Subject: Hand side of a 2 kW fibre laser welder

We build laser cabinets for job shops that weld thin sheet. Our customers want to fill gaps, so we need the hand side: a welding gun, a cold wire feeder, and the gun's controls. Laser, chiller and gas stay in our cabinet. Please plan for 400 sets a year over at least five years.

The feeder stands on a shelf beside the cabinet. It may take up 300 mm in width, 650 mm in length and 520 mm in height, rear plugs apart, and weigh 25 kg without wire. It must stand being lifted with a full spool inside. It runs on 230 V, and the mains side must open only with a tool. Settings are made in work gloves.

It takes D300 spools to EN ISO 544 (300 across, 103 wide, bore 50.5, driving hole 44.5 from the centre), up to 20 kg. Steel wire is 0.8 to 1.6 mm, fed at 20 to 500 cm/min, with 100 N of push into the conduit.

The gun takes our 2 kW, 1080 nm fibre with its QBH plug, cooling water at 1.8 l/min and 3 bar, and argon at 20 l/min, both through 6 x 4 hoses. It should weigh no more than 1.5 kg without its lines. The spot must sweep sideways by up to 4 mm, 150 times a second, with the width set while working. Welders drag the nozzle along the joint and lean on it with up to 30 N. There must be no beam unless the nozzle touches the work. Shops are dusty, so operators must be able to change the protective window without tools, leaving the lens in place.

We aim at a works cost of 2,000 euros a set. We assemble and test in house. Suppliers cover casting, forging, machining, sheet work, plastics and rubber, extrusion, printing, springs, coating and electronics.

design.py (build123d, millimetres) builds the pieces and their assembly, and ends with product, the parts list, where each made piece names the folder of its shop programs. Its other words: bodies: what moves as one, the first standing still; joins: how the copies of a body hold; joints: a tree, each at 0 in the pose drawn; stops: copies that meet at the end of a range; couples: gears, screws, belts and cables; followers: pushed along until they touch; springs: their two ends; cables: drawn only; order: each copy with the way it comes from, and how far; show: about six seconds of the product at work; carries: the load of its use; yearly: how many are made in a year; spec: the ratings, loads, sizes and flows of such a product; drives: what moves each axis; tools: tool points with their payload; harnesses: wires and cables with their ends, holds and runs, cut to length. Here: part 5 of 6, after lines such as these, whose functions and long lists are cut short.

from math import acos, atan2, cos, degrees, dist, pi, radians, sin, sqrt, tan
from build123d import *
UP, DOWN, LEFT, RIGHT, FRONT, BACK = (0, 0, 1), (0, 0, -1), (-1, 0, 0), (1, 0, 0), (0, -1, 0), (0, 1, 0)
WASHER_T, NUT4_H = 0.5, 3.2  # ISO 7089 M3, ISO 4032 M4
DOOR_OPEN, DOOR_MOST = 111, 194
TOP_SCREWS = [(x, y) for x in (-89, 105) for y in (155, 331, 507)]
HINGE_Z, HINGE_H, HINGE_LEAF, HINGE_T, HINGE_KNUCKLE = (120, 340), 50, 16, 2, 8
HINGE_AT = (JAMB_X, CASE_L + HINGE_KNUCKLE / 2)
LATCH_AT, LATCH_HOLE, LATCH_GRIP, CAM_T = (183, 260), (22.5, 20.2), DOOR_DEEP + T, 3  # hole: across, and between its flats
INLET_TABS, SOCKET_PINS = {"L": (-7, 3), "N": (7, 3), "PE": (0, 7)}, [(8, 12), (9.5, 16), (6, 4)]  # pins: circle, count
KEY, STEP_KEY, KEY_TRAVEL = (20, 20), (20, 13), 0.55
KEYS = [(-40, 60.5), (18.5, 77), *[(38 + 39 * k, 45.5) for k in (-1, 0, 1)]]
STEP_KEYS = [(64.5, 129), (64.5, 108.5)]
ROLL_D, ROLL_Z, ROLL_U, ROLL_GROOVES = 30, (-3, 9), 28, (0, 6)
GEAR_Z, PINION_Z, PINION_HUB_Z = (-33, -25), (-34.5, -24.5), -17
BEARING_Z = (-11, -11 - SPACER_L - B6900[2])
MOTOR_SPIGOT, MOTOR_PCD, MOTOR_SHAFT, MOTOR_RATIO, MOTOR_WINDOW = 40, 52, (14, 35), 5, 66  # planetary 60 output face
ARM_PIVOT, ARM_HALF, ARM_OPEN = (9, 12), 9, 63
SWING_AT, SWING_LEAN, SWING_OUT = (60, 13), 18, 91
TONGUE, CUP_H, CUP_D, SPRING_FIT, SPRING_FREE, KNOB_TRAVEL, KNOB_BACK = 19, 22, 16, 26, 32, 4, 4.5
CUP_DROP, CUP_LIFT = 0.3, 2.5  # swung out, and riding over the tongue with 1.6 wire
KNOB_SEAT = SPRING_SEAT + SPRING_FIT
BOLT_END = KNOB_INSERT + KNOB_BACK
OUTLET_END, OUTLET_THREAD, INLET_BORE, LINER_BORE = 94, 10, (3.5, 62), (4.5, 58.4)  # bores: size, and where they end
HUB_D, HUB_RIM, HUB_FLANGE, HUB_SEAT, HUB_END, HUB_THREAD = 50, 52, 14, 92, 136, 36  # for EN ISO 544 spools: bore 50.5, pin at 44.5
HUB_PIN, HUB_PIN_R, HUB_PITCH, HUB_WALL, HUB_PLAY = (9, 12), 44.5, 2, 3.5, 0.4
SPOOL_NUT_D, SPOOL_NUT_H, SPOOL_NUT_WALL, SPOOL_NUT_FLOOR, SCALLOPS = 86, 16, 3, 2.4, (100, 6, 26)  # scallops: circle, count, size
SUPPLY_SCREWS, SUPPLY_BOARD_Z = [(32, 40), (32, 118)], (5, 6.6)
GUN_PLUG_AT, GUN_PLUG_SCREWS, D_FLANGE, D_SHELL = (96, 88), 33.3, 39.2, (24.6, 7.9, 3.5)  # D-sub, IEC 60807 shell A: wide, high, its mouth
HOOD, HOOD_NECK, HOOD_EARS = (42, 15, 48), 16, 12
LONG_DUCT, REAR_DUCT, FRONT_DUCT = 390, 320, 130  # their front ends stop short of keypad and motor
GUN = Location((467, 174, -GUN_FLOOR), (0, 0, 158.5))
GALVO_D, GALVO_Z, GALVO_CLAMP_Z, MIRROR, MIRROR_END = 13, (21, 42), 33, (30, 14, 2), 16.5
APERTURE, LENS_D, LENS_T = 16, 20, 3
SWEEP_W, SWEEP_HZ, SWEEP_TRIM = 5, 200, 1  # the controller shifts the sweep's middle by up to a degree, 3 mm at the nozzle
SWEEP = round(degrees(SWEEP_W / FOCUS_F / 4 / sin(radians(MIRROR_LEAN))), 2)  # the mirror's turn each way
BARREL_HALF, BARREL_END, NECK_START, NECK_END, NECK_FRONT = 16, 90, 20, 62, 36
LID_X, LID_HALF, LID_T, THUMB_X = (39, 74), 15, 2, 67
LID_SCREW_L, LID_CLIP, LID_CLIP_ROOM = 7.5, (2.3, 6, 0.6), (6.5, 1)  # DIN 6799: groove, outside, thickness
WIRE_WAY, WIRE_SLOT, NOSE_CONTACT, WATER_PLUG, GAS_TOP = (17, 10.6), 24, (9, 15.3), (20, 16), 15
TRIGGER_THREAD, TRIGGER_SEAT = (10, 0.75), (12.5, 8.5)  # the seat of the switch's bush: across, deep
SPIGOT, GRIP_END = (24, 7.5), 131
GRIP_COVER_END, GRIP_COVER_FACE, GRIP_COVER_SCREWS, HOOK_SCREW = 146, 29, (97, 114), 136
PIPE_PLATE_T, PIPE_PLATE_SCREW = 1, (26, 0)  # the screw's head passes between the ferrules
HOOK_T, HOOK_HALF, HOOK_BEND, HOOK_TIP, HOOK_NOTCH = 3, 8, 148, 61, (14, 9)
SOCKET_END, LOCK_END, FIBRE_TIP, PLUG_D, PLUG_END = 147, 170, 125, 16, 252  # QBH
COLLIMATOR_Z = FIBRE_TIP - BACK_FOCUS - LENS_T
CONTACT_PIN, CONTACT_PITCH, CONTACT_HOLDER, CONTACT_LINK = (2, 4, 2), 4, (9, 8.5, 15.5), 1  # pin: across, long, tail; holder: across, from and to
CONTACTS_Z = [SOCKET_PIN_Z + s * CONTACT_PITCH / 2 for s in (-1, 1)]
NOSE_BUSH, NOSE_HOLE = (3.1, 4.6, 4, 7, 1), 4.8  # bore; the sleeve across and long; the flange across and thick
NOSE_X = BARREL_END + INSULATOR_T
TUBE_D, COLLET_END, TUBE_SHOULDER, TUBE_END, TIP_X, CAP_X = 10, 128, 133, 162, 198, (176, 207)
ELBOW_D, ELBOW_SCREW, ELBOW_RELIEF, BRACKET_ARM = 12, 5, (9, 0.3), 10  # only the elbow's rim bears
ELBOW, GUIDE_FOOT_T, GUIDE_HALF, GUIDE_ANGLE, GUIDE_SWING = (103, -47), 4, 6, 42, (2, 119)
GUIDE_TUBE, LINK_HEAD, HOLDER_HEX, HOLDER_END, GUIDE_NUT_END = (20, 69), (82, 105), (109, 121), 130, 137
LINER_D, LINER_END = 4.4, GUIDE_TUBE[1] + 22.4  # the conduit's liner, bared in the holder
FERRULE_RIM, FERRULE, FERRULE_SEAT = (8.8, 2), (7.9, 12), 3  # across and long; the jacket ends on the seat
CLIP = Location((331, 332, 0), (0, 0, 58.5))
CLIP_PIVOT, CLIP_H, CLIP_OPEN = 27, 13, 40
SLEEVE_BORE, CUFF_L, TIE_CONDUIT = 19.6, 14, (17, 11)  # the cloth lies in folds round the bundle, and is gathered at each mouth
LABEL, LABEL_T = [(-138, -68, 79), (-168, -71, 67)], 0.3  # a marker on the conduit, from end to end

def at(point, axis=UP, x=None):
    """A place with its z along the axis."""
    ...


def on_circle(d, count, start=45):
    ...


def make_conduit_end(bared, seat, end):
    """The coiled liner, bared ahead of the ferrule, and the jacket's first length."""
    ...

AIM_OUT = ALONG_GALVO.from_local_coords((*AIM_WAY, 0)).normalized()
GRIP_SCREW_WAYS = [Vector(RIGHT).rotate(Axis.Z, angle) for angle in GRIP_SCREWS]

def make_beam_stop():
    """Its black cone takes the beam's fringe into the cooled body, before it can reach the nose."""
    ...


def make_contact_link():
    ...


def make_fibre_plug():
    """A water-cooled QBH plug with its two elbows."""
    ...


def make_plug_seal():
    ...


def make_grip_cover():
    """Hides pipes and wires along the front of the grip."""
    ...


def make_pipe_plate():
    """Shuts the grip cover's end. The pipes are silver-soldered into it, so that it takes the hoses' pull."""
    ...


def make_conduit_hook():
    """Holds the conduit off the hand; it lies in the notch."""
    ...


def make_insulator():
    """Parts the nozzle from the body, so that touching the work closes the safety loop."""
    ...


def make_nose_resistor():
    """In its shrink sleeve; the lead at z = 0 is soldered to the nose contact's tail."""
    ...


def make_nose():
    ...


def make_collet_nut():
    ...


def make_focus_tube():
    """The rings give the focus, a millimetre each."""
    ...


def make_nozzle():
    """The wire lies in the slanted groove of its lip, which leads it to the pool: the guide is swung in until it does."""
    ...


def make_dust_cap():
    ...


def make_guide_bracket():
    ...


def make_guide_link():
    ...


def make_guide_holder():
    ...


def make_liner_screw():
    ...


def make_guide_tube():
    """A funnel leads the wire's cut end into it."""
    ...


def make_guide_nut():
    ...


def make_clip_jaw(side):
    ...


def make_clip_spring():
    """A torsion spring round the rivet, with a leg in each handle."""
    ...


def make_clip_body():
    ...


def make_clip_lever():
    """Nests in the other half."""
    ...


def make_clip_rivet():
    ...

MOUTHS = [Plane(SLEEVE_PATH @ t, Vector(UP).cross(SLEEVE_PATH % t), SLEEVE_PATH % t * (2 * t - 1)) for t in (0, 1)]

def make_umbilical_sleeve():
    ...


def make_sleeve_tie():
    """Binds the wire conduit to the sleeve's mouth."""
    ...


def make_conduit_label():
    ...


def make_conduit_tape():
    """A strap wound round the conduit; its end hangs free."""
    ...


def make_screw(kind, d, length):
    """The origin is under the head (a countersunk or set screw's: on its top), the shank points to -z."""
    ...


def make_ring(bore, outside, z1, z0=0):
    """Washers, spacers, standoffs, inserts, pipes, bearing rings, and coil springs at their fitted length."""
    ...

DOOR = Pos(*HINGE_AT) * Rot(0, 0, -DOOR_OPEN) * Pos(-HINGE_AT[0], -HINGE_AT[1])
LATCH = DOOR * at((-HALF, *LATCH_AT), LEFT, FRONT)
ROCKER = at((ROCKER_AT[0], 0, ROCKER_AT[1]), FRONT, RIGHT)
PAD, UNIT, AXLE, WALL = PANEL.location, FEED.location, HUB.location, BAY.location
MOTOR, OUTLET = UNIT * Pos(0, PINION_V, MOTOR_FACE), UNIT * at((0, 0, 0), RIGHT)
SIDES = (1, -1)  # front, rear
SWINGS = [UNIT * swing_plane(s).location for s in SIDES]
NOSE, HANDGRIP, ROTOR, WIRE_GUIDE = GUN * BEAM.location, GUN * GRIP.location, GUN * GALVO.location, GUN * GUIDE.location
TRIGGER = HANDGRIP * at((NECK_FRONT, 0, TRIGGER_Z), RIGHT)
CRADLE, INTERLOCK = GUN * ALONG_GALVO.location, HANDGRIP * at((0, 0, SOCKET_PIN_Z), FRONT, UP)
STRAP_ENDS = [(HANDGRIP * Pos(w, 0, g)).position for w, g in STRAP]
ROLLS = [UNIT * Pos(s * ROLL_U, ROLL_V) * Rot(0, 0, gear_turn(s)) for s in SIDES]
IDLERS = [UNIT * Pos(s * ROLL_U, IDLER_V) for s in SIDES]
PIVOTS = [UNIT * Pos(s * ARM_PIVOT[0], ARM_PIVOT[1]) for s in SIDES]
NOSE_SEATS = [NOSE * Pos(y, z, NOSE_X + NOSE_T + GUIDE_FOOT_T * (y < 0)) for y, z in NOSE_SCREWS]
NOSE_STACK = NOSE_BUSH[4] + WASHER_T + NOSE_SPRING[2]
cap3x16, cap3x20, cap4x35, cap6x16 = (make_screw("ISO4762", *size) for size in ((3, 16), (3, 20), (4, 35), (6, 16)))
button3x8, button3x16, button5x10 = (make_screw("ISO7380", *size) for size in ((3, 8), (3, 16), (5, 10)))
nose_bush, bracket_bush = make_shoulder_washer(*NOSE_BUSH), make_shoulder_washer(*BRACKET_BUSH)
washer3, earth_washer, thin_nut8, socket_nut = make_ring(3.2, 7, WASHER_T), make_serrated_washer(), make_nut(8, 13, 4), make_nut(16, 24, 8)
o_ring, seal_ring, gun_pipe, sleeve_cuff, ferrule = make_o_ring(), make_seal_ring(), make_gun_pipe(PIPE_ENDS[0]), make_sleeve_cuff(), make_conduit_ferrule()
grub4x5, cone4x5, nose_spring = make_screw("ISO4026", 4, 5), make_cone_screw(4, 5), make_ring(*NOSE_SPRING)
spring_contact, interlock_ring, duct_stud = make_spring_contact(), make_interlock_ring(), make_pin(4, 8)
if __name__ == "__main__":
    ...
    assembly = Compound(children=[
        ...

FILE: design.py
        *[INTERLOCK * at((s * CONTACT_PITCH / 2, 0, PLUG_D / 2 + CONTACT_PIN[1]), DOWN) * spring_contact for s in SIDES],  # Interlock contact
        INTERLOCK * at((0, 0, PLUG_D / 2 + CONTACT_PIN[1] + CONTACT_PIN[2] / 2), RIGHT) * make_contact_link(),  # Contact link-1
        *[HANDGRIP * Pos(0, 0, z) * interlock_ring for z in CONTACTS_Z],  # Fibre plug contact
        HANDGRIP * make_fibre_plug(),  # Fibre plug-1
        HANDGRIP * make_plug_seal(),  # Fibre plug seal-1
        HANDGRIP * make_grip_cover(),  # Grip cover-1
        *[HANDGRIP * at((GRIP_COVER_FACE - 1.5, 0, g), RIGHT) * button3x16 for g in GRIP_COVER_SCREWS],  # Grip cover screw
        HANDGRIP * Pos(0, 0, GRIP_COVER_END) * make_pipe_plate(),  # Pipe plate-1
        HANDGRIP * Pos(*PIPE_PLATE_SCREW, GRIP_COVER_END + PIPE_PLATE_T) * make_screw("ISO4762", 2.5, 6),  # Pipe plate screw-1
        HANDGRIP * make_conduit_hook(),  # Conduit hook-1
        HANDGRIP * at((GRIP_COVER_FACE + HOOK_T, 0, HOOK_SCREW), RIGHT) * button3x8,  # Hook screw-1
        NOSE * make_beam_stop(),  # Beam stop-1
        NOSE * make_insulator(),  # Insulator-1
        NOSE * Pos(*NOSE_CONTACT, BARREL_END) * spring_contact,  # Nose contact-1
        NOSE * Pos(*NOSE_CONTACT, BARREL_END - CONTACT_PIN[2]) * make_nose_resistor(),  # Nose resistor-1
        NOSE * make_nose(),  # Nose-1
        *[seat * nose_bush for seat in NOSE_SEATS],  # Nose washer
        *[seat * Pos(0, 0, NOSE_BUSH[4]) * washer3 for seat in NOSE_SEATS],  # Nose plain washer
        *[seat * Pos(0, 0, NOSE_BUSH[4] + WASHER_T) * nose_spring for seat in NOSE_SEATS],  # Nose spring washer
        *[seat * Pos(0, 0, NOSE_STACK) * cap3x16 for seat in NOSE_SEATS[:2]],  # Nose screw
        *[seat * Pos(0, 0, NOSE_STACK) * cap3x20 for seat in NOSE_SEATS[2:]],  # Guide bracket screw
        NOSE * make_collet_nut(),  # Collet nut-1
        NOSE * make_focus_tube(),  # Focus tube-1
        NOSE * make_nozzle(),  # Nozzle-1
        NOSE * make_dust_cap(),  # Dust cap-1
        GUN * make_guide_bracket(),  # Guide bracket-1
        GUN * make_guide_link(),  # Guide link-1
        GUN * Pos(*ELBOW, GUIDE_HALF) * make_ring(5.3, 10, 0.5),  # Elbow spring washer-1
        GUN * Pos(*ELBOW, GUIDE_HALF + 0.5) * make_screw("ISO7380", ELBOW_SCREW, 12),  # Elbow screw-1
        WIRE_GUIDE * Rot(0, 0, -90) * make_guide_holder(),  # Guide holder-1
        *[WIRE_GUIDE * Pos(0, 0, s) * thin_nut8 for s in (LINK_HEAD[0] - 4, LINK_HEAD[1])],  # Holder nut
        WIRE_GUIDE * make_conduit_end(LINER_END, HOLDER_END, HOLDER_END + FERRULE[1]),  # Liner end-1
        WIRE_GUIDE * at((LINER_D / 2 + 8, 0, sum(HOLDER_HEX) / 2), RIGHT) * make_liner_screw(),  # Liner screw-1
        WIRE_GUIDE * make_guide_tube(),  # Guide tube-1
        WIRE_GUIDE * make_guide_nut(),  # Guide nut-1
        CLIP * make_clip_body(),  # Work clip-1
        CLIP * make_clip_lever(),  # Work clip lever-1
        CLIP * make_clip_jaw(1),  # Work clip jaw-1
        CLIP * make_clip_jaw(-1),  # Work clip lever jaw-1
        CLIP * make_clip_spring(),  # Work clip spring-1
        CLIP * Pos(CLIP_PIVOT, 0) * make_clip_rivet(),  # Work clip rivet-1
        Location() * make_umbilical_sleeve(),  # Umbilical sleeve-1
        *[mouth.location * sleeve_cuff for mouth in MOUTHS],  # Sleeve cuff
        MOUTHS[0].location * make_sleeve_tie(),  # Sleeve tie-1
        at(LABEL[0], Vector(LABEL[1]) - LABEL[0]) * make_conduit_label(),  # Conduit label-1
        at(STRAP_ENDS[0], STRAP_ENDS[1] - STRAP_ENDS[0], DOWN) * make_conduit_tape(),  # Conduit tape-1
    ])


# ================================================================ product
def spot(place, x=0, y=0, z=0):
    return [round(v, 3) for v in (place * Pos(x, y, z)).position]


def way(place, x=0, y=0, z=1):
    return [round(v, 5) for v in (place * Pos(x, y, z)).position - place.position]


def each(name, last, first=1):
    return [f"{name}-{k}" for k in range(first, last + 1)]


def thread(male, d, pitch, start, end):
    """start, end: points, or heights on the piece's z axis."""
    return {"male": male, "d": d, "pitch": pitch,
            **{key: list(p) if isinstance(p, (tuple, Vector)) else [0, 0, p] for key, p in (("from", start), ("to", end))}}


def made(name, material, finish, *threads, **more):
    return {name: {"folder": name.lower().replace(" ", "_"), "material": material, "finish": finish, **({"threads": list(threads)} if threads else {}), **more}}


def bought(name, what, finish=None, material=None, grams=None, *threads, **more):
    words = {"bought": what, "finish": finish, "material": material, "grams": grams, "threads": list(threads), **more}
    return {name: {key: value for key, value in words.items() if value}}


def put(copies, source=None, travel=30, **more):
    return {"put": [copies] if isinstance(copies, str) else copies, **({"from": list(source), "travel": travel} if source else {}), **more}


def group(name, steps):
    return {"group": name, "steps": steps}


def led(points, start, end, straights):
    """A cable's points on the frame, each heading from the one before toward the one after; between the pairs of straights it runs straight."""
    points = [Vector(*p) for p in points]
    heads = [Vector(*start), *[(c - b).normalized() + (b - a).normalized() for a, b, c in zip(points, points[1:], points[2:])], Vector(*end)]
    for a, b in straights:
        k = points.index(Vector(*a))
        heads[k] = heads[k + 1] = Vector(*b) - points[k]
    return [["frame", [round(v, 3) for v in p], [round(v, 5) for v in h.normalized()]] for p, h in zip(points, heads)]


BLACK, RED, SILVER, DARK = "#1c1d20 paint", "#a81c24 paint", "aluminium", "black anodised"
STEEL, ALU, TURNING, BRASS, STAINLESS = "steel DC01", "aluminium 6061-T6", "free-cutting steel 11SMnPb30", "brass C360", "stainless steel 303"
MOTOR_NAME = f"NEMA 23 stepper gearmotor 2.8 A, planetary gearbox 60 mm, {MOTOR_RATIO}:1, 5.4 N m at the output"
GALVO_NAME = "galvanometer motor 13 mm +-15 V with position sensor"
HINGE_NAME, LATCH_NAME, ROCKER_NAME = "butt hinge 50 x 32, countersunk for M3", "quarter-turn latch with wing, 22 mm", "two-pole rocker switch 250 V 16 A, 22 x 30"
MAIN_SUPPLY, MIRROR_SUPPLY = "enclosed power supply 230 V to 24 V 6.5 A", "enclosed power supply 230 V to +-15 V 2 A"
TRIGGER_NAME, CLIP_NAME = "sealed sprung push button switch M10 24 V, IP67", "insulated spring clip 30 A"
FIBRE_NAME, SPOOL_NAME = "QBH fibre plug 2 kW, water-cooled", "D300 spool of 1.2 mm steel welding wire"
SLEEVE_NAME, HOOD_NAME = "padded cloth cable sleeve 31 mm with zip", "D-sub 15 plug in a hood with thumb screws"
SUPPLY_THREADS = [thread(False, 3, 0.5, (*p, 0), (*p, 5)) for p in SUPPLY_SCREWS]
LOCKED = " with thread lock"
REAR_SOCKETS = ("Signal socket", "Source socket", "Screen socket")
STANDARD = {
    "CLINCH M4": ["Top clinch nut", "Cover clinch nut", "Controller clinch nut", "Driver clinch nut", "Hanger clinch nut",
                  "Shield clinch nut", "Cable clamp clinch nut"],
    "CLINCH M5": ["Foot clinch nut", "Bracket clinch nut"],
    "STANDOFF M3x8": ["Panel standoff"], "STANDOFF M3x6": ["Controller standoff"], "STANDOFF M3x34": ["Controller pillar"],
    "STUD M4x8": ["Duct stud"], "STUD M4x16": ["Earth stud"], "STUD M5x12": ["Shaft plate stud"], "INSERT M6x14": ["Handle insert"], "INSERT M6x10": ["Knob insert"],
    "ISO7045 M3x4": ["Supply screw"], "ISO7045 M3x6": ["Panel board screw", "Controller board screw", "Controller cover screw"],
    "ISO7045 M3x6" + LOCKED: ["Pivot screw", "Knob stop screw"], "ISO7045 M3x16" + LOCKED: ["Fan screw"],
    "ISO7045 M4x8": ["Top screw", "Cover screw", "Controller screw", "Driver screw", "Guide lock screw", "Hanger screw", "Shield screw", "Cable clamp screw"],
    "ISO7045 M5x10" + LOCKED: ["Latch screw"], "ISO7045 M5x12" + LOCKED: ["Foot screw", "Bracket screw"],
    "ISO4762 M3x16" + LOCKED: ["Nose screw"], "ISO4762 M3x20" + LOCKED: ["Centre guide screw", "Guide bracket screw"], "ISO4762 M4x35": ["Feed plate screw"],
    "ISO4762 M6x16": ["Handle screw"], "ISO10642 M3x8": ["Side cover screw"], "ISO10642 M3x8" + LOCKED: ["Hinge screw"],
    "ISO7380 M3x8" + LOCKED: ["Hook screw"], "ISO7380 M3x16": ["Grip cover screw"], "ISO7380 M5x10" + LOCKED: ["Motor screw"], "ISO7380 M5x12": ["Elbow screw"],
    "ISO4026 M4x5" + LOCKED: ["Pinion set screw", "Aiming screw"], "ISO4026 M4x8" + LOCKED: ["Trigger set screw"],
    "ISO4762 M2.5x6" + LOCKED: ["Pipe plate screw"], "ISO4762 M3x8" + LOCKED: ["Bridge screw"],
    "ISO4762 M3x12" + LOCKED: ["Clamp foot screw", "Clamp pinch screw"], "ISO2338 3x10": ["Clamp pivot pin"],
    "ISO4032 M3": ["Panel nut", "Fan nut", "Hinge nut"], "ISO4032 M4": ["Earth nut", "Duct nut"], "ISO4032 M5" + LOCKED: ["Shaft plate nut"],
    "ISO4035 M8x1" + LOCKED: ["Gear nut"], "ISO4035 M8x1": ["Holder nut"], "ISO4035 M16x1": ["Socket nut"], "ISO7040 M10": ["Brake nut"],
    "ISO7089 M3": ["Hinge washer", "Knob stop washer", "Nose plain washer"], "ISO7089 M10": ["Brake nut washer"],
    "DIN137 M5": ["Elbow spring washer"], "DIN137 M6": ["Pivot spring washer"], "DIN6799 8": ["Axle clip"], "DIN6799 2.3": ["Lid screw clip"],
    "ISO2338 6x28": ["Arm stop pin"], "ISO2338 4x14": ["Swing pin"], "ISO2338 4x10": ["Feed plate pin"], "ISO2338 2x10": ["Socket pin"],
    "BEARING 6900": ["Shaft bearing outer ring", "Shaft bearing inner ring"], "BEARING 6000": ["Pressure roll outer ring", "Pressure roll inner ring"]}
# Stainless A2, on the gun
BRIGHT = ("Side cover screw", "Nose screw", "Guide bracket screw", "Elbow screw", "Grip cover screw", "Hook screw", "Trigger set screw", "Bridge screw",
          "Aiming screw", "Clamp foot screw", "Clamp pinch screw", "Pipe plate screw", "Nose plain washer")

PIECES = [
    *[made(name, STEEL, BLACK) for name in ("Floor", "Front panel", "Rear panel", "Partition", "Left rail", "Right rail", "Post",
                                            "Hanger", "Board shield", "Controller base", "Controller cover")],
    *[made(name, STEEL, RED) for name in ("Top", "Right cover", "Door")],
    made("Handle", "PA6-GF30", "#24262a plastic"), made("Motor collar", "silicone", "black rubber"),
    made("Overlay", "PET", "#9a9ea3 plastic"), made("Display filter", "PC", "#2e2f33 plastic"), made("Key", "silicone", "#3f74d0 rubber"),
    made("Step key", "silicone", "#3f74d0 rubber"),
    made("Panel board", "FR4", "green plastic"), made("Controller board", "FR4", "green plastic"),
    made("Shaft plate", "mild steel S235", "zinc steel"),
    made("Spool shaft", "mild steel S235", "zinc steel", thread(True, 10, 1.5, HUB_END - 4, HUB_SEAT + 10)),
    made("Brake washer", "phenolic laminate", "#5a3a22 plastic"), made("Thrust washer", STEEL, "zinc steel"), made("Brake spring", "spring steel", "steel"),
    made("Spool hub", "PA6-GF30", "black plastic", thread(True, HUB_D, HUB_PITCH, HUB_END, HUB_END - HUB_THREAD)),
    made("Spool nut", "PA6-GF30", "black plastic", thread(False, HUB_D, HUB_PITCH, 0, SPOOL_NUT_H)),
    made("Feed bracket", "mild steel S235", BLACK), made("Bracket pad", "phenolic laminate", "#5a3a22 plastic"),
    made("Feed plate", ALU, DARK), made("Front arm", ALU, DARK), made("Rear arm", ALU, DARK),
    made("Pinion", "steel C45", "blackened steel"), made("Roll gear", "steel C45", "blackened steel"), made("Bearing spacer", TURNING, "steel"),
    made("Outer spacer", TURNING, "steel"),
    made("Roll shaft", "steel C45", "steel", thread(True, 8, 1, GEAR_Z[0] - 5.5, GEAR_Z[0]), thread(False, 4, 0.7, ROLL_Z[1] - 0.5, ROLL_Z[1] - 10)),
    made("Drive roll", "alloy steel 42CrMo4", "steel"), made("Roll screw", TURNING, "blackened steel", thread(True, 4, 0.7, -8, 0)),
    made("Arm pivot", TURNING, "zinc steel"), made("Pressure roll axle", TURNING, "blackened steel"),
    made("Swing bolt", TURNING, "zinc steel", thread(True, 6, 1, BOLT_END, KNOB_SEAT - 4)),
    made("Spring cup", "acetal (POM)", "#c0202a plastic"), made("Tension knob", "acetal (POM)", "#c0202a plastic"),
    made("Tension spring", "spring steel", "steel"),
    made("Centre guide", BRASS, "brass"), made("Inlet tube", STAINLESS, "stainless steel"),
    made("Outlet fitting", BRASS, "brass", thread(True, 10, 1, OUTLET_END, OUTLET_END - OUTLET_THREAD)),
    made("Conduit ferrule", BRASS, "nickel"), made("Conduit nut", BRASS, "dark nickel", thread(False, 10, 1, OUTLET_END - OUTLET_THREAD, OUTLET_END)),
    made("Gun body", ALU, SILVER, thread(False, 3, 0.5, (THUMB_X, BARREL_HALF, 0), (THUMB_X, APERTURE / 2, 0))),
    *[made(name, ALU, SILVER) for name in ("Side cover", "Galvanometer clamp", "Mirror holder", "Drawer", "Window drawer", "Grip cover",
                                           "Guide bracket", "Cover bridge")],
    made("Guide link", "phenolic laminate", "black plastic"),  # keeps the wire's guide off the live nose
    made("Beam stop", ALU, DARK), made("Trigger bush", STAINLESS, "stainless steel", thread(False, *TRIGGER_THREAD, 0, -TRIGGER_SEAT[1])),
    made("Side gasket", "silicone", "light grey rubber"), made("Seal ring", "PTFE", "white plastic"), made("Lid gasket", "foam", "black rubber"),
    made("Wire seal", "cast epoxy", "black plastic"), made("Contact holder", "phenolic laminate", "black plastic"), made("Contact link", "copper", "copper"),
    made("Lid screw", STAINLESS, "#85878a stainless steel", thread(True, 3, 0.5, -LID_SCREW_L, -LID_T - 0.8)),
    *[made(name, "stainless steel 304", "stainless steel") for name in ("Gun pipe", "Return pipe", "Pipe plate")],
    made("Grip", ALU, SILVER, thread(False, 21, 0.75, NECK_END + SPIGOT[1] + 0.5, COLLIMATOR_Z + 0.5)),
    made("Lens ring", ALU, DARK, thread(True, 21, 0.75, COLLIMATOR_Z - 5, COLLIMATOR_Z)),
    made("Fibre socket", ALU, DARK), made("Fibre lock ring", STAINLESS, "stainless steel"),
    made("Conduit hook", "aluminium 5052-H32", SILVER),
    made("Insulator", "phenolic laminate", "black plastic"), made("Nose", ALU, SILVER, thread(True, 14, 1, COLLET_END - 9, COLLET_END - 22)),
    made("Collet nut", STAINLESS, "stainless steel", thread(False, 14, 1, COLLET_END - 21, COLLET_END - 8)),
    made("Focus tube", STAINLESS, "stainless steel", thread(False, 10, 1, TUBE_END, TUBE_END - 7.5)),
    made("Nozzle", "copper", "copper", thread(True, 10, 1, TUBE_END - 7, TUBE_END)),
    made("Dust cap", "silicone", "#e6a0ae rubber"),
    made("Guide holder", BRASS, "#c4bd9c brass", thread(True, 8, 1, GUIDE_TUBE[1], HOLDER_HEX[0]), thread(True, 10, 1, HOLDER_END, HOLDER_HEX[1]),
         thread(False, 4, 0.7, GUIDE_TUBE[1], GUIDE_TUBE[1] + 8),
         thread(False, 3, 0.5, (0, 6.5, sum(HOLDER_HEX) / 2), (0, 2.25, sum(HOLDER_HEX) / 2))),
    made("Liner screw", BRASS, "#8f7f55 brass", thread(True, 3, 0.5, -8, 0)),
    made("Guide tube", BRASS, "nickel", thread(True, 4, 0.7, GUIDE_TUBE[1] + 8, GUIDE_TUBE[1])),
    made("Guide nut", BRASS, "nickel", thread(False, 10, 1, HOLDER_HEX[1] + 2, HOLDER_END)),
    *[bought(name, size, "stainless steel" if name in BRIGHT else None) for size, names in STANDARD.items() for name in names],
    bought("Panel screw", "ISO7380 M3x16", "blackened steel"), bought("Cover tail screw", "ISO10642 M3x8", "blackened steel"),
    *[bought(name, "cone-point set screw ISO 4027, M4 x 5" + lock, "stainless steel", "stainless steel", 0.3, thread(True, 4, 0.7, 2, 5.5))
      for name, lock in (("Grip set screw", LOCKED), ("Lock ring screw", " with nylon patch"))],
    bought("Lock ring stop", "dog-point set screw ISO 4028, M3 x 5" + LOCKED, "stainless steel", "stainless steel", 0.2, thread(True, 3, 0.5, -3.5, 0)),
    bought("Lens O-ring", "ORING 17x1.5 silicone, 50 Shore A", "#b5482f rubber", "silicone"),
    bought("Hose end", "gun end of the PU hose 6 x 4", "black rubber", "TPU", 0.3),
    bought("Hose ferrule", "knurled screw-on clamp ferrule for 6 mm hose, 8 x 10, reusable", "nickel", "brass", 1.4),
    *[bought(name, "serrated lock washer DIN 6798 A 4.3", "zinc steel", "spring steel", 0.13)
      for name in ("Top washer", "Cover washer", "Shield washer", "Earth washer")],
    bought("Nose washer", "ceramic shoulder washer M3, 7 x 1 with a sleeve 4.6 x 4", "white ceramic", "alumina", 0.25),
    bought("Nose spring washer", "conical spring washer DIN 6796, 3.2 x 7 x 0.6", "stainless steel", "stainless steel", 0.14),
    bought("Nose resistor", "axial resistor 1 kOhm, size 0204, in shrink sleeve", "black plastic", "alumina", 0.1),
    bought("Bracket bush", "nylon shoulder washer M5, 12 x 1.5 with a sleeve 7 x 3", "black plastic", "PA6-GF30", 0.25),
    bought("Panel spacer", "nylon spacer 6 x 3.2 x 6.5", "white plastic", "PA6", 0.2),
    bought("Pivot washer", "large washer ISO 7093, 3.2 x 9 x 0.8", "zinc steel", "steel", 0.35),
    bought("Pressure roll shim", "shim ring 10 x 14 x 0.5", "steel", "steel", 0.3),
    bought("Foot", "rubber foot 30 x 20 with steel washer", "black rubber", "rubber", 14),
    bought("Hinge fixed leaf", HINGE_NAME, "blackened steel", "steel", 20),
    bought("Hinge door leaf", HINGE_NAME, "blackened steel", "steel", 15),
    bought("Latch housing", LATCH_NAME, "black plastic", "zinc", 45, thread(True, 22, 1.5, 0.2 - LATCH_GRIP, 0)),
    bought("Latch wing", LATCH_NAME, "black plastic", "zinc", 30, thread(False, 5, 0.8, -LATCH_GRIP, 10 - LATCH_GRIP)),
    bought("Latch cam", "flat cam 35 for a quarter-turn latch", "zinc steel", "steel", 14),
    bought("Latch nut", "thin nut M22 x 1.5", "zinc steel", "steel", 8, thread(False, 22, 1.5, 0, 4)),
    bought("Outlet grommet", "rubber grommet 13 x 18", "black rubber", "rubber", 2),
    bought("Door magnet", "neodymium disc magnet 10 x 3", "nickel", "steel", 1.8),
    bought("Door sensor", "plug-in Hall switch for boards, 8 x 8 x 8.6, with snap peg", "black plastic", "PA6", 0.6),
    bought("Mains switch", ROCKER_NAME, "black plastic", "PA6", 10), bought("Mains switch rocker", ROCKER_NAME, "#b3160f plastic", "PC", 3),
    bought("Mains inlet", "IEC C14 snap-in inlet 250 V with 2 A time-lag fuse", "black plastic", "PA6", 18),
    *[bought(name, f"round socket 16 mm, {count} pins", "nickel", "zinc", 14, thread(True, 16, 1, -11, 0))
      for name, (circle, count) in zip(REAR_SOCKETS, SOCKET_PINS)],
    *[one for name, count in (("Control", 2), ("Servo", 3)) for one in (
        bought(f"{name} socket", f"angled push-pull socket for boards, {count} pins", "nickel", "brass", 9),
        bought(f"{name} plug", f"plastic push-pull plug, {count} pins", "#c3c8d2 plastic", "PSU", 6))],
    bought("Mirror socket", "angled D-sub 15 socket for boards, with jack posts", "tin", "steel", 12,
           *[thread(False, 3, 0.5, (s * GUN_PLUG_SCREWS / 2, 0, D_SHELL[2]), (s * GUN_PLUG_SCREWS / 2, 0, -2)) for s in SIDES]),
    bought("Mirror plug", HOOD_NAME, "black plastic", "ABS", 16),
    bought("Mirror plug screw", HOOD_NAME, "blackened steel", "steel", 2, thread(True, 3, 0.5, -HOOD_EARS - 0.5, -6)),
    bought("Line socket", "angled M5 socket for boards, 3 pins", "nickel", "brass", 3),
    bought("Flag label", "wrap-around vinyl flag label, 12 wide", "white plastic", "PVC", 0.2, flexible=True),
    bought("Main supply", MAIN_SUPPLY, SILVER, "aluminium", 130, *SUPPLY_THREADS), bought("Main supply board", MAIN_SUPPLY, "#2a2c26 plastic", "FR4", 225),
    bought("Main supply transformer", MAIN_SUPPLY, "#dde3a0 plastic", "ferrite", 120), bought("Main supply terminal", MAIN_SUPPLY, "nickel", "brass", 0.7),
    bought("Mirror supply", MIRROR_SUPPLY, SILVER, "aluminium", 130, *SUPPLY_THREADS),
    bought("Mirror supply board", MIRROR_SUPPLY, "#3a3322 plastic", "FR4", 225),
    bought("Mirror supply transformer", MIRROR_SUPPLY, "#dde3c4 plastic", "ferrite", 70),
    bought("Mirror supply terminal", MIRROR_SUPPLY, "nickel", "brass", 0.7),
    bought("Mirror supply terminal cover", MIRROR_SUPPLY, "#a4561e plastic", "PC", 1.5),
    bought("Fan", "fan 50 x 10, 24 V 1.5 W", "black plastic", "PBT-GF30", 20), bought("Fan guard", "wire fan guard 50", "chrome", "steel", 8),
    *[bought(f"{name} duct", f"slotted wiring duct 25 x 40, {length} long", "#9aa3b4 plastic", "PVC", round(length * 0.14))
      for name, length in (("Long", LONG_DUCT), ("Rear", REAR_DUCT), ("Front", FRONT_DUCT))],
    *[bought(f"{name} duct lid", f"duct lid 25, {length} long", "#9aa3b4 plastic", "PVC", round(length * 0.055))
      for name, length in (("Long", LONG_DUCT), ("Rear", REAR_DUCT), ("Front", FRONT_DUCT))],
    bought("Stepper driver", "stepper driver 24 V 3.5 A", "black plastic", "aluminium", 190),
    bought("Spool", SPOOL_NAME, "black plastic", "PS", 700, prop=True), bought("Wire coil", SPOOL_NAME, "stainless steel", "steel", 5000, prop=True),
    bought("Feed motor", MOTOR_NAME, "blackened steel", "steel", 1490, *[thread(False, 5, 0.8, (*p, 0), (*p, -10)) for p in on_circle(MOTOR_PCD, 4)]),
    bought("Feed motor shaft", MOTOR_NAME, "steel", "steel", 58),
    bought("Pinion key", "parallel key DIN 6885 A 5 x 5 x 18", "steel", "steel", 3),
    bought("Roll shaft key", "parallel key DIN 6885 A 3 x 3 x 8", "steel", "steel", 0.5),
    bought("Bearing circlip", "circlip DIN 472 22 x 1", "blackened steel", "spring steel", 1, flexible=True),
    bought("Water plug", "anodised sealing plug M10 x 1, with thread sealant", SILVER, "aluminium", 1, thread(True, 10, 1, 0, 5)),
    bought("Galvanometer", GALVO_NAME, "stainless steel", "steel", 16), bought("Galvanometer shaft", GALVO_NAME, "steel", "steel", 1),
    bought("Galvanometer mirror", "fused silica mirror 30 x 14 x 2, coated for 1080 nm", "gold", "glass", 1.8),
    bought("Focusing lens", "fused silica lens 20 mm, f 150, coated for 1080 nm", "clear", "glass", 2.2),
    bought("Collimating lens", "fused silica lens 20 mm, f 50, coated for 1080 nm", "clear", "glass", 2.4),
    bought("Protective window", "fused silica window 20 x 3, coated for 1080 nm", "clear", "glass", 2.1),
    *[bought(name, f"{end} end of the 7 mm wire conduit with steel liner 4.4 x 2.2", "black rubber", "steel", 4)
      for name, end in (("Liner start", "feeder"), ("Liner end", "gun"))],
    bought("Conduit label", "wrap-around vinyl cable label, 32 wide", "#d5d6d8 plastic", "PVC", 0.3, flexible=True),
    bought("Conduit tape", "hook-and-loop cable strap 12 x 80", "#17171d fabric", "fabric", 0.8),
    *[bought(name, "spring contact pin 2 x 6 with solder tail", "gold", "brass", 0.1) for name in ("Nose contact", "Interlock contact")],
    bought("Trigger switch", TRIGGER_NAME, SILVER, "aluminium", 3, thread(True, *TRIGGER_THREAD, -8, 0)),
    bought("Trigger button", TRIGGER_NAME, "black plastic", "PA6", 0.5),
    bought("Fibre plug", FIBRE_NAME, "stainless steel", "stainless steel", 190), bought("Fibre plug seal", FIBRE_NAME, "black rubber", "rubber", 6),
    bought("Fibre plug contact", FIBRE_NAME, "gold", "brass", 0.3),
    bought("Work clip", CLIP_NAME, "#c8251c plastic", "steel", 25), bought("Work clip lever", CLIP_NAME, "#c8251c plastic", "steel", 25),
    bought("Work clip rivet", CLIP_NAME, "zinc steel", "steel", 2),
    *[bought(name, CLIP_NAME, "copper", "copper", 4) for name in ("Work clip jaw", "Work clip lever jaw")],
    bought("Work clip spring", CLIP_NAME, "steel", "spring steel", 1.5, flexible=True),
    bought("Umbilical sleeve", SLEEVE_NAME, "#17171d fabric", "fabric", 150), bought("Sleeve cuff", SLEEVE_NAME, "#17171d fabric", "fabric", 2),
    bought("Sleeve tie", "cable tie 3.6 x 150", "black plastic", "PA6", 0.5, flexible=True),
    bought("Cable clamp", "nylon P-clip for 6.5 mm cable, 10 wide", "black plastic", "PA6", 0.8),
    bought("Mains tie", "stand-off push-mount clip for three leads, for a 4.8 hole", "black plastic", "PA6", 0.6),
]

ENDS = list(zip((1, 2), ("front", "rear"), ("Front arm-1", "Rear arm-1"), SIDES))
PAD_OUT, PAD_IN, BEAM_WAY, GRIP_WAY, GUN_TOP, GRIP_FRONT = way(PAD), way(PAD, z=-1), way(NOSE), way(HANDGRIP), way(GUN, 0, 1, 0), way(HANDGRIP, 1, 0, 0)
BEAM_BACK, GRIP_UP, GUIDE_BACK, GUIDE_AHEAD = way(NOSE, z=-1), way(HANDGRIP, z=-1), way(WIRE_GUIDE), way(WIRE_GUIDE, z=-1)
DOOR_OUT, DOOR_IN = way(LATCH), way(LATCH, z=-1)
GUIDE_END, TIED, CLIP_END = spot(WIRE_GUIDE, z=HOLDER_END + FERRULE[1]), spot(MOUTHS[0].location, *TIE_CONDUIT, CUFF_L - 3), spot(CLIP, 90, 30, CLIP_H / 2)
KEYPAD = list(zip([f"{name} key" for name in ("set", "run", "feed", "retract", "mode", "plus", "minus")],
                  [*each("Key", 5), *each("Step key", 2)], [*KEYS, *STEP_KEYS]))
COVER_NUT_SHEETS = ["Front panel-1", *["Floor-1"] * 3, "Rear panel-1", *["Right rail-1"] * 3]
BOARD_SOCKETS = ["Control socket-1", "Servo socket-1", "Mirror socket-1", *each("Line socket", 3)]
PIPE_COPIES = ["Gun pipe-1", "Return pipe-1", "Gun pipe-2"]
DUCT_COPIES = [("Long duct-1", "Long duct lid-1"), ("Long duct-2", "Long duct lid-2"), ("Rear duct-1", "Rear duct lid-1"), ("Front duct-1", "Front duct lid-1")]

BODIES = {
    "frame": [],
    "door": ["Door-1", "Door magnet-1", *each("Hinge door leaf", 2), *each("Hinge washer", 8, 5), *each("Hinge screw", 8, 5), *each("Hinge nut", 8, 5), "Latch housing-1", "Latch nut-1"],
    "latch": ["Latch wing-1", "Latch cam-1", "Latch screw-1"],
    "rocker": ["Mains switch rocker-1"],
    **{name: [copy] for name, copy, p in KEYPAD},
    "spool": ["Spool hub-1", "Thrust washer-1", "Spool-1", "Wire coil-1", "Spool nut-1"],
    "pinion": ["Feed motor shaft-1", "Pinion key-1", "Pinion-1", "Pinion set screw-1"],
    **{f"{end} roll": [*[f"{name}-{k}" for name in ("Roll shaft", "Roll gear", "Gear nut", "Drive roll", "Roll screw")],
                       *[one for name in ("Shaft bearing inner ring", "Bearing spacer", "Roll shaft key") for one in each(name, 2 * k, 2 * k - 1)]]
       for k, end, arm, s in ENDS},
    **{f"{end} arm": [arm, f"Pressure roll axle-{k}", f"Axle clip-{k}", f"Pressure roll inner ring-{k}", *each("Pressure roll shim", 2 * k, 2 * k - 1)]
       for k, end, arm, s in ENDS},
    **{f"{end} pressure roll": [f"Pressure roll outer ring-{k}"] for k, end, arm, s in ENDS},
    **{f"{end} swing bolt": [f"Swing bolt-{k}", f"Tension spring-{k}", f"Knob stop washer-{k}", f"Knob stop screw-{k}"] for k, end, arm, s in ENDS},
    **{f"{end} cup": [f"Spring cup-{k}"] for k, end, arm, s in ENDS},
    **{f"{end} knob": [f"Tension knob-{k}", f"Knob insert-{k}"] for k, end, arm, s in ENDS},
    "mirror": ["Galvanometer shaft-1", "Mirror holder-1", "Galvanometer mirror-1"],
    "trigger": ["Trigger button-1"],
    "wire guide": ["Guide link-1", "Guide holder-1", *each("Holder nut", 2), "Liner end-1", "Conduit ferrule-2", "Liner screw-1", "Guide tube-1",
                   "Guide nut-1", "Elbow screw-1"],
    "focus tube": ["Focus tube-1", "Nozzle-1"],
    "dust cap": ["Dust cap-1"],
    "clip lever": ["Work clip lever-1", "Work clip lever jaw-1"],
}


def joint(name, kind, on, moves, place, axis, span=None, **more):
    return {"name": name, "type": kind, "on": on, "moves": moves, "at": spot(place), "axis": list(axis), **({"range": span} if span else {}), **more}

JOINTS = [
    joint("door", "hinge", "frame", "door", Pos(*HINGE_AT, HINGE_Z[0]), DOWN, [-DOOR_OPEN, DOOR_MOST - DOOR_OPEN], holds_by="hand"),
    joint("latch", "hinge", "door", "latch", LATCH, DOOR_IN, [0, 90], holds_by=["Latch housing-1", "Latch wing-1"]),
    joint("mains switch", "hinge", "frame", "rocker", ROCKER * Pos(0, 0, -1), LEFT, [0, 20], holds_by=["Mains switch-1", "Mains switch rocker-1"]),
    *[joint(name, "slide", "frame", name, PAD * Pos(*p), PAD_IN, [0, KEY_TRAVEL], holds_by=[copy, "Panel board-1"]) for name, copy, p in KEYPAD],
    joint("feed", "hinge", "frame", "pinion", MOTOR, LEFT),
    joint("spool", "hinge", "frame", "spool", AXLE * Pos(0, 0, HUB_SEAT / 2), LEFT, holds_by=["Brake washer-1", "Spool hub-1"]),
    *[one for (k, end, arm, s), roll, pivot, idler, swing in zip(ENDS, ROLLS, PIVOTS, IDLERS, SWINGS) for one in (
        joint(f"{end} roll", "hinge", "frame", f"{end} roll", roll * Pos(0, 0, BEARING_Z[0]), LEFT),
        joint(f"{end} swing bolt", "hinge", "frame", f"{end} swing bolt", swing, way(swing, 1, 0, 0), [0, SWING_OUT], holds_by=[f"Spring cup-{k}", arm]),
        joint(f"{end} tension", "screw", f"{end} swing bolt", f"{end} knob", swing * Pos(0, 0, KNOB_SEAT), way(swing),
              [-360 * KNOB_TRAVEL, 360 * KNOB_BACK], pitch=1),
        joint(f"{end} cup", "slide", f"{end} swing bolt", f"{end} cup", swing * Pos(0, 0, TONGUE), way(swing), [-CUP_DROP, CUP_LIFT]),
        joint(f"{end} arm", "hinge", "frame", f"{end} arm", pivot, (-s, 0, 0), [0, ARM_OPEN], after={f"{end} swing bolt": SWING_OUT},
              holds_by=[f"Pivot spring washer-{k}", arm]),
        joint(f"{end} pressure roll", "hinge", f"{end} arm", f"{end} pressure roll", idler, LEFT))],
    joint("sweep", "hinge", "frame", "mirror", ROTOR * Pos(0, 0, GALVO_Z[0]), way(ROTOR), [-SWEEP - SWEEP_TRIM, SWEEP + SWEEP_TRIM]),
    joint("trigger", "slide", "frame", "trigger", TRIGGER, way(TRIGGER, z=-1), [0, 1], holds_by=["Trigger switch-1", "Trigger button-1"]),
    joint("wire guide", "hinge", "frame", "wire guide", GUN * Pos(*ELBOW), DOWN, [-GUIDE_SWING[0], GUIDE_SWING[1]],
          holds_by=["Guide link-1", "Guide bracket-1"]),
    joint("focus", "slide", "frame", "focus tube", NOSE * Pos(0, 0, COLLET_END), BEAM_WAY, [COLLET_END - TUBE_SHOULDER, COLLET_END - NOSE_X],
          after={"wire guide": 30}, holds_by=["Nose-1", "Focus tube-1"], comes_out=True),
    joint("dust cap", "slide", "focus tube", "dust cap", NOSE * Pos(0, 0, CAP_X[0]), BEAM_WAY, [0, 40], loose=True),
    joint("clip", "hinge", "frame", "clip lever", CLIP * Pos(CLIP_PIVOT, 0, CLIP_H / 2), UP, [0, CLIP_OPEN], holds_by=["Work clip-1", "Work clip lever-1"]),
]

# The chassis is stitch-welded, the partition's flanges are spot-welded, and the spool shaft has a fillet all round
WELDS = [("Floor", "Front panel"), ("Floor", "Rear panel"), ("Partition", "Floor"), ("Partition", "Rear panel"), ("Partition", "Front panel"),
         ("Left rail", "Front panel"), ("Left rail", "Rear panel"), ("Right rail", "Front panel"), ("Right rail", "Rear panel"),
         ("Post", "Floor"), ("Post", "Left rail"), ("Spool shaft", "Shaft plate")]
PRESSED = [("Foot clinch nut", 4, "Floor-1"), ("Driver clinch nut", 2, "Partition-1"), ("Hanger clinch nut", 2, "Hanger-1"), ("Panel standoff", 3, "Front panel-1"),
           ("Controller clinch nut", 6, "Partition-1"), ("Duct stud", 8, "Partition-1"), ("Shaft plate stud", 4, "Partition-1"), ("Earth stud", 1, "Partition-1"),
           ("Controller standoff", 4, "Controller base-1"), ("Controller pillar", 2, "Controller base-1"), ("Bracket clinch nut", 4, "Feed bracket-1"),
           ("Feed plate pin", 2, "Feed plate-1"), ("Arm pivot", 2, "Feed plate-1"), ("Arm stop pin", 1, "Feed plate-1"),
           ("Swing pin", 2, "Feed plate-1"), ("Socket pin", 1, "Fibre socket-1"), ("Shield clinch nut", 2, "Board shield-1"),
           ("Cable clamp clinch nut", 1, "Rear panel-1"), ("Clamp pivot pin", 1, "Galvanometer clamp-1"), ("Beam stop", 1, "Gun body-1")]
JOINS = [
    *[[a + "-1", b + "-1", "weld"] for a, b in WELDS],
    *[[nut, "Left rail-1" if x < 0 else "Right rail-1", "press"] for nut, (x, y) in zip(each("Top clinch nut", 6), TOP_SCREWS)],
    *[[nut, sheet, "press"] for nut, sheet in zip(each("Cover clinch nut", 8), COVER_NUT_SHEETS)],
    *[[one, host, "press"] for name, count, host in PRESSED for one in each(name, count)],
    *[one for k, end, arm, s in ENDS
      for one in ([f"Bearing circlip-{k}", "Feed plate-1", "snap"], [f"Pressure roll axle-{k}", f"Pressure roll inner ring-{k}", "press"],
                  [f"Knob insert-{k}", f"Tension knob-{k}", "press"])],
    *[["Handle-1", insert, "overmould"] for insert in each("Handle insert", 2)],
    ["Door magnet-1", "Door-1", "glue"], ["Door sensor-1", "Panel board-1", "snap"], ["Nose resistor-1", "Nose contact-1", "solder"],
    ["Overlay-1", "Front panel-1", "glue"], ["Display filter-1", "Front panel-1", "glue"], ["Brake washer-1", "Shaft plate-1", "glue"],
    ["Nose contact-1", "Insulator-1", "glue"], ["Wire seal-1", "Gun body-1", "glue"], ["Motor collar-1", "Partition-1", "glue"],
    *[one for k, pipe in enumerate(PIPE_COPIES, 1) for one in ([pipe, "Gun body-1", "glue"], [pipe, "Pipe plate-1", "solder"],
                                                               [f"Hose end-{k}", pipe, "press"], [f"Hose ferrule-{k}", f"Hose end-{k}", "clamp"])],
    ["Galvanometer clamp-1", "Galvanometer-1", "clamp"], ["Contact holder-1", "Fibre socket-1", "glue"],
    *[one for pin in each("Interlock contact", 2) for one in ([pin, "Contact holder-1", "glue"], [pin, "Contact link-1", "solder"])],
    ["Mains switch-1", "Front panel-1", "snap"], ["Mains inlet-1", "Rear panel-1", "snap"], ["Outlet grommet-1", "Front panel-1", "snap"],
    *[[lid, one, "snap"] for one, lid in DUCT_COPIES], ["Mains tie-1", "Partition-1", "snap"],
    ["Mirror holder-1", "Galvanometer shaft-1", "glue"], ["Galvanometer mirror-1", "Mirror holder-1", "glue"],
    ["Mirror supply terminal cover-1", "Mirror supply board-1", "snap"], *[[f"{name} plug-1", f"{name} socket-1", "snap"] for name in ("Control", "Servo")],
    *[[socket, "Controller board-1", "solder"] for socket in BOARD_SOCKETS],
    ["Conduit ferrule-1", "Liner start-1", "crimp"], ["Conduit ferrule-2", "Liner end-1", "crimp"], ["Sleeve tie-1", "Sleeve cuff-1", "tie"],
]

ORDER = [
    # Chassis: clinch parts go into the loose sheets, then it is welded and coated
    put("Floor-1"), put(each("Foot clinch nut", 4), UP, 5), put(each("Cover clinch nut", 4, 2), LEFT, 5),
    group("partition", [put("Partition-1"), put(each("Shaft plate stud", 4), RIGHT, 15), put(["Earth stud-1", *each("Duct stud", 8)], LEFT, 20),
                        put([*each("Controller clinch nut", 6), *each("Driver clinch nut", 2)], LEFT, 5)]), put("@partition", UP, 40),
    group("front", [put("Front panel-1"), put(each("Panel standoff", 3), PAD_OUT, 12), put("Cover clinch nut-1", LEFT, 5)]), put("@front", FRONT, 60),
    group("rear", [put("Rear panel-1"), put("Cover clinch nut-5", LEFT, 5), put("Cable clamp clinch nut-1", FRONT, 5)]), put("@rear", BACK, 60),
    group("left rail", [put("Left rail-1"), put(each("Top clinch nut", 3), DOWN, 5)]), put("@left rail", UP, 40),
    group("right rail", [put("Right rail-1"), put(each("Top clinch nut", 6, 4), DOWN, 5), put(each("Cover clinch nut", 8, 6), LEFT, 5)]),
    put("@right rail", UP, 50),
    put("Post-1", RIGHT, 40),
    put(each("Foot", 4), DOWN), put(each("Foot screw", 4), DOWN),
    # Keypad and switch
    put([*each("Key", 5), *each("Step key", 2)], PAD_IN, 10), put(each("Panel screw", 4), PAD_OUT), put(each("Panel spacer", 4), PAD_IN, 24),
    put("Panel board-1", path=[[v * 23 for v in PAD_IN], [250, 0, 0]]), put(each("Panel nut", 4), PAD_IN, 10), put(each("Panel board screw", 3), PAD_IN, 20),
    put("Door sensor-1", PAD_IN, 15),
    put("Overlay-1", PAD_OUT), put("Display filter-1", PAD_OUT),
    group("shield", [put("Board shield-1"), put(each("Shield clinch nut", 2), LEFT, 5)]),
    put("@shield", path=[[0, 0, -25], [0, 25, 0], [-160, 0, 0]]),
    put(each("Shield washer", 2), RIGHT), put(each("Shield screw", 2), RIGHT), put("Motor collar-1", LEFT),
    put(["Mains switch-1", "Mains switch rocker-1"], FRONT, 40), put("Earth washer-1", RIGHT), put("Earth nut-1", RIGHT),
    # Electric bay
    put("Rear duct-1", path=[[20, 0, 0], [0, -25, -25], [100, 0, 0]]), put("Long duct-1", path=[[20, 0, 0], [0, 0, -40], [100, 0, 0]]),
    put("Long duct-2", RIGHT, 110), put("Front duct-1", RIGHT, 110), put(each("Duct nut", 8), path=[[52, 0, 0], [0, -20, -20], [60, 0, 0]]),
    *[put([f"{name}-1", f"{name} board-1", f"{name} transformer-1", *each(f"{name} terminal", 7)], RIGHT, 110) for name in ("Main supply", "Mirror supply")],
    put(each("Supply screw", 4), LEFT), put("Mains tie-1", RIGHT, 10),
    group("controller", [put("Controller base-1"), put([*each("Controller standoff", 4), *each("Controller pillar", 2)], LEFT, 40),
                         group("controller board", [put("Controller board-1"), put(BOARD_SOCKETS, RIGHT, 10)]),
                         put("@controller board", RIGHT, 40), put(each("Controller board screw", 4), RIGHT, 40),
                         group("controller cover", [put("Controller cover-1"), put("Fan-1", RIGHT), put("Fan guard-1", RIGHT), put(each("Fan screw", 4), RIGHT),
                                                    put(each("Fan nut", 4), LEFT)]),
                         put("@controller cover", RIGHT, 45), put(each("Controller cover screw", 2), RIGHT)]),
    put("@controller", RIGHT, 110), put(each("Controller screw", 6), RIGHT, 45),
    put(["Control plug-1", "Servo plug-1"], UP, 15), put(["Mirror plug-1", *each("Mirror plug screw", 2)], UP, 15),
    put("Mains inlet-1", BACK, 40), put([f"{name}-1" for name in REAR_SOCKETS], BACK), put(each("Socket nut", 3), FRONT),
    put("Stepper driver-1", RIGHT, 110), put(each("Driver screw", 2), RIGHT, 70),
    # Feed unit
    put("Bracket pad-1", path=[[0, 0, 45], [-130, 0, 0]]),
    group("bracket", [put("Feed bracket-1"), put(each("Bracket clinch nut", 4), UP, 5)]), put("@bracket", path=[[0, 0, 45], [-130, 0, 0]]),
    put(each("Bracket bush", 4), DOWN, 10), put(each("Bracket screw", 4), DOWN, 15),
    put(["Feed motor-1", "Feed motor shaft-1"], RIGHT, 175), put(each("Motor screw", 4), LEFT), put("Pinion key-1", FRONT, 10), put("Pinion-1", LEFT, 40),
    put("Pinion set screw-1", UP, 10),
    put("Rear duct lid-1", path=[[8, 0, 0], [0, -30, -25], [70, 0, 0]]), put("Long duct lid-2", path=[[8, 0, 0], [0, 0, 45], [70, 0, 0]]),
    *[put(lid, RIGHT, 10) for lid in ("Long duct lid-1", "Front duct lid-1")],
    put("Earth nut-2", RIGHT), put("Mirror supply terminal cover-1", RIGHT), put(each("Flag label", 2), in_place="wound"),
    group("feed plate", [
        put("Feed plate-1"), put([*each("Arm pivot", 2), "Arm stop pin-1"], LEFT), put(each("Feed plate pin", 2), RIGHT, 15), put("Centre guide-1", LEFT),
        put(each("Centre guide screw", 2), LEFT),
        *[step for k, end, arm, s in ENDS for step in (
            put([f"Shaft bearing outer ring-{2 * k - 1}", f"Shaft bearing inner ring-{2 * k - 1}"], RIGHT, 40),
            put([f"Bearing spacer-{2 * k - 1}", f"Outer spacer-{k}"], RIGHT),
            put([f"Shaft bearing outer ring-{2 * k}", f"Shaft bearing inner ring-{2 * k}"], RIGHT), put(f"Bearing circlip-{k}", RIGHT, 25),
            put(f"Roll shaft-{k}", LEFT, 55), put(f"Bearing spacer-{2 * k}", RIGHT, 25),
            *[put(f"Roll shaft key-{n}", path=[way(ROLLS[k - 1], 4, 0, 0), [x, 0, 0]]) for n, x in ((2 * k - 1, -30), (2 * k, 30))],
            put(f"Roll gear-{k}", RIGHT, 20), put(f"Gear nut-{k}", RIGHT, 15), put(f"Drive roll-{k}", LEFT), put(f"Roll screw-{k}", LEFT),
            group(f"{end} arm", [put(arm), put([f"Pressure roll outer ring-{k}", f"Pressure roll inner ring-{k}"], DOWN),
                                 put(each("Pressure roll shim", 2 * k, 2 * k - 1), DOWN), put(f"Pressure roll axle-{k}", RIGHT), put(f"Axle clip-{k}", UP, 20)]),
            put(f"@{end} arm", LEFT), put(f"Pivot spring washer-{k}", LEFT), put(f"Pivot washer-{k}", LEFT), put(f"Pivot screw-{k}", LEFT),
            put(f"Swing bolt-{k}", LEFT), put(f"Swing pin-{k}", way(SWINGS[k - 1], s, 0, 0), 20), put(f"Spring cup-{k}", way(SWINGS[k - 1]), 55),
            put(f"Tension spring-{k}", way(SWINGS[k - 1]), 50),
            group(f"{end} knob", [put(f"Tension knob-{k}"), put(f"Knob insert-{k}", way(SWINGS[k - 1]), 25)]), put(f"@{end} knob", way(SWINGS[k - 1]), 40),
            put(f"Knob stop washer-{k}", way(SWINGS[k - 1]), 15), put(f"Knob stop screw-{k}", way(SWINGS[k - 1]), 15))]]),
    put("@feed plate", path=[[-35, 0, 0], [0, 0, 8], [-90, 0, 0]]), put(each("Feed plate screw", 4), LEFT, 40),
    put("Inlet tube-1", BACK, 40), put("Outlet fitting-1", FRONT, 70), put(each("Guide lock screw", 2), LEFT, 15), put("Outlet grommet-1", FRONT, 10),
    group("conduit start", [put("Liner start-1"), put("Conduit ferrule-1", BACK, 50), put("Conduit nut-1", FRONT, 35)]), put("@conduit start", FRONT, 60),
    # Top, spool holder, covers
    group("hanger", [put("Hanger-1"), put(each("Hanger clinch nut", 2), LEFT, 5)]), put("@hanger", path=[[-30, 0, -40], [-150, 0, 0]]),
    put(each("Hanger screw", 2), RIGHT, 50), put("Top-1", UP), put(each("Top washer", 6), UP), put(each("Top screw", 6), UP),
    group("handle", [put("Handle-1"), put(each("Handle insert", 2), DOWN, 15)]), put("@handle", UP), put(each("Handle screw", 2), DOWN, 40),
    group("spool shaft", [put("Shaft plate-1"), put("Spool shaft-1", LEFT, 10)]), put("@spool shaft", LEFT, 150), put(each("Shaft plate nut", 4), LEFT, 15),
    put("Brake washer-1", LEFT, 150), put("Spool hub-1", LEFT, 150),
    put("Thrust washer-1", LEFT, 55), put("Brake spring-1", LEFT, 55), put("Brake nut washer-1", LEFT), put("Brake nut-1", LEFT),
    put("Right cover-1", RIGHT), put(each("Cover washer", 8), RIGHT), put(each("Cover screw", 8), RIGHT),
    group("door", [put("Door-1"), put("Door magnet-1", way(DOOR * PAD), 10),
                   put(["Latch housing-1", "Latch wing-1"], DOOR_OUT), put("Latch nut-1", DOOR_IN), put("Latch cam-1", DOOR_IN),
                   put("Latch screw-1", DOOR_IN),
                   *[put([f"Hinge fixed leaf-{k}", f"Hinge door leaf-{k}"], way(DOOR, 0, 1, 0), 20) for k in (1, 2)],
                   *[put(each(f"Hinge {name}", 8, 5), way(DOOR, 0, s, 0), 10) for name, s in (("screw", 1), ("washer", -1), ("nut", -1))]]),
    put("@door", BACK, 40), put(each("Hinge screw", 4), BACK, 10), put(each("Hinge washer", 4), FRONT), put(each("Hinge nut", 4), FRONT),
    put(["Spool-1", "Wire coil-1"], LEFT, 140), put("Spool nut-1", LEFT),
    # The gun is built in clean air
    group("gun", [
        put("Gun body-1"), put("Water plug-1", DOWN, 10), put("Beam stop-1", BEAM_WAY, 15),
        group("trigger", [put("Trigger bush-1"), put(["Trigger switch-1", "Trigger button-1"], GRIP_FRONT, 15)]),
        put("@trigger", GRIP_FRONT, 15), put("Trigger set screw-1", GRIP_WAY, 12),
        group("galvanometer", [put("Galvanometer clamp-1"), put("Clamp pivot pin-1", DOWN, 10), put(["Galvanometer-1", "Galvanometer shaft-1"], way(ROTOR)),
                               put("Clamp pinch screw-1", UP), put("Mirror holder-1", way(ROTOR, z=-1), 10), put("Galvanometer mirror-1", way(ROTOR, z=-1), 10)]),
        put("@galvanometer", UP, 35), put(each("Clamp foot screw", 2), UP), put(each("Aiming screw", 2), way(GUN, *AIM_OUT), 10),
        put("Cover bridge-1", UP), put(each("Bridge screw", 2), UP),
        put("Insulator-1", BEAM_WAY), put("Nose contact-1", BEAM_WAY, 10), put("Nose resistor-1", UP, 10), put("Wire seal-1", in_place="poured"),
        group("lens drawer", [put("Drawer-1"), *[put(copy, BEAM_WAY, 15) for copy in ("Focusing lens-1", "Lens O-ring-1", "Seal ring-1")]]),
        put("@lens drawer", GUN_TOP, 35), put("Lid gasket-1", GUN_TOP),
        group("window drawer", [put("Window drawer-1"), *[put(copy, BEAM_WAY, 25) for copy in ("Protective window-1", "Lens O-ring-2", "Seal ring-2")],
                                put("Lid screw-1", GUN_TOP), put("Lid screw clip-1", BEAM_WAY, 15)]),
        put("@window drawer", GUN_TOP, 35),
        group("socket", [put("Fibre socket-1"), put("Socket pin-1", GRIP_FRONT, 15),
                         group("interlock", [group("bridge", [put("Contact link-1"), put(each("Interlock contact", 2), UP, 10)]), put("@bridge"),
                                             put("Contact holder-1", DOWN, 10)]), put("@interlock", DOWN, 15)]),
        group("grip", [put("Grip-1"), put("Collimating lens-1", GRIP_UP, 35), put("Lens ring-1", GRIP_UP), put("@socket", GRIP_WAY),
                       *[put(f"Grip set screw-{k}", way(HANDGRIP, *out), 10) for k, out in enumerate(GRIP_SCREW_WAYS, 4)]]),
        put("@grip", GRIP_WAY, 20), *[put(f"Grip set screw-{k}", way(HANDGRIP, *out), 10) for k, out in enumerate(GRIP_SCREW_WAYS, 1)],
        group("pipes", [put("Pipe plate-1"), put(PIPE_COPIES, GRIP_UP, 40)]), put("@pipes", GRIP_WAY, 20),
        *[put(f"Hose {name}-{k}", GRIP_WAY, 20) for k in (1, 3, 2) for name in ("end", "ferrule")],
        put("Grip cover-1", GRIP_FRONT), put(each("Grip cover screw", 2), GRIP_FRONT),
        put("Pipe plate screw-1", GRIP_WAY, 25), put("Conduit hook-1", GRIP_FRONT), put("Hook screw-1", GRIP_FRONT, 12),
        put("Nose-1", BEAM_WAY), put("Guide bracket-1", BEAM_WAY, 40), *[put(each(f"Nose {name}", 4), BEAM_WAY) for name in ("washer", "plain washer", "spring washer")],
        put([*each("Nose screw", 2), *each("Guide bracket screw", 2)], BEAM_WAY),
        put("Collet nut-1", BEAM_WAY), put("Focus tube-1", BEAM_WAY, 40), put("Nozzle-1", BEAM_WAY), put("Dust cap-1", BEAM_WAY),
        group("wire guide", [put("Guide holder-1"), put("Holder nut-2", GUIDE_AHEAD, 45), put("Guide link-1", GUIDE_AHEAD, 45),
                             put("Holder nut-1", GUIDE_AHEAD), put("Guide tube-1", GUIDE_AHEAD),
                             group("conduit end", [put("Liner end-1"), put("Conduit ferrule-2", GUIDE_AHEAD, 55), put("Guide nut-1", GUIDE_BACK)]),
                             put("@conduit end", GUIDE_BACK, 50), put("Liner screw-1", way(WIRE_GUIDE, 1, 0, 0), 15)]),
        put("@wire guide", DOWN), put("Elbow spring washer-1", UP), put("Elbow screw-1", UP),
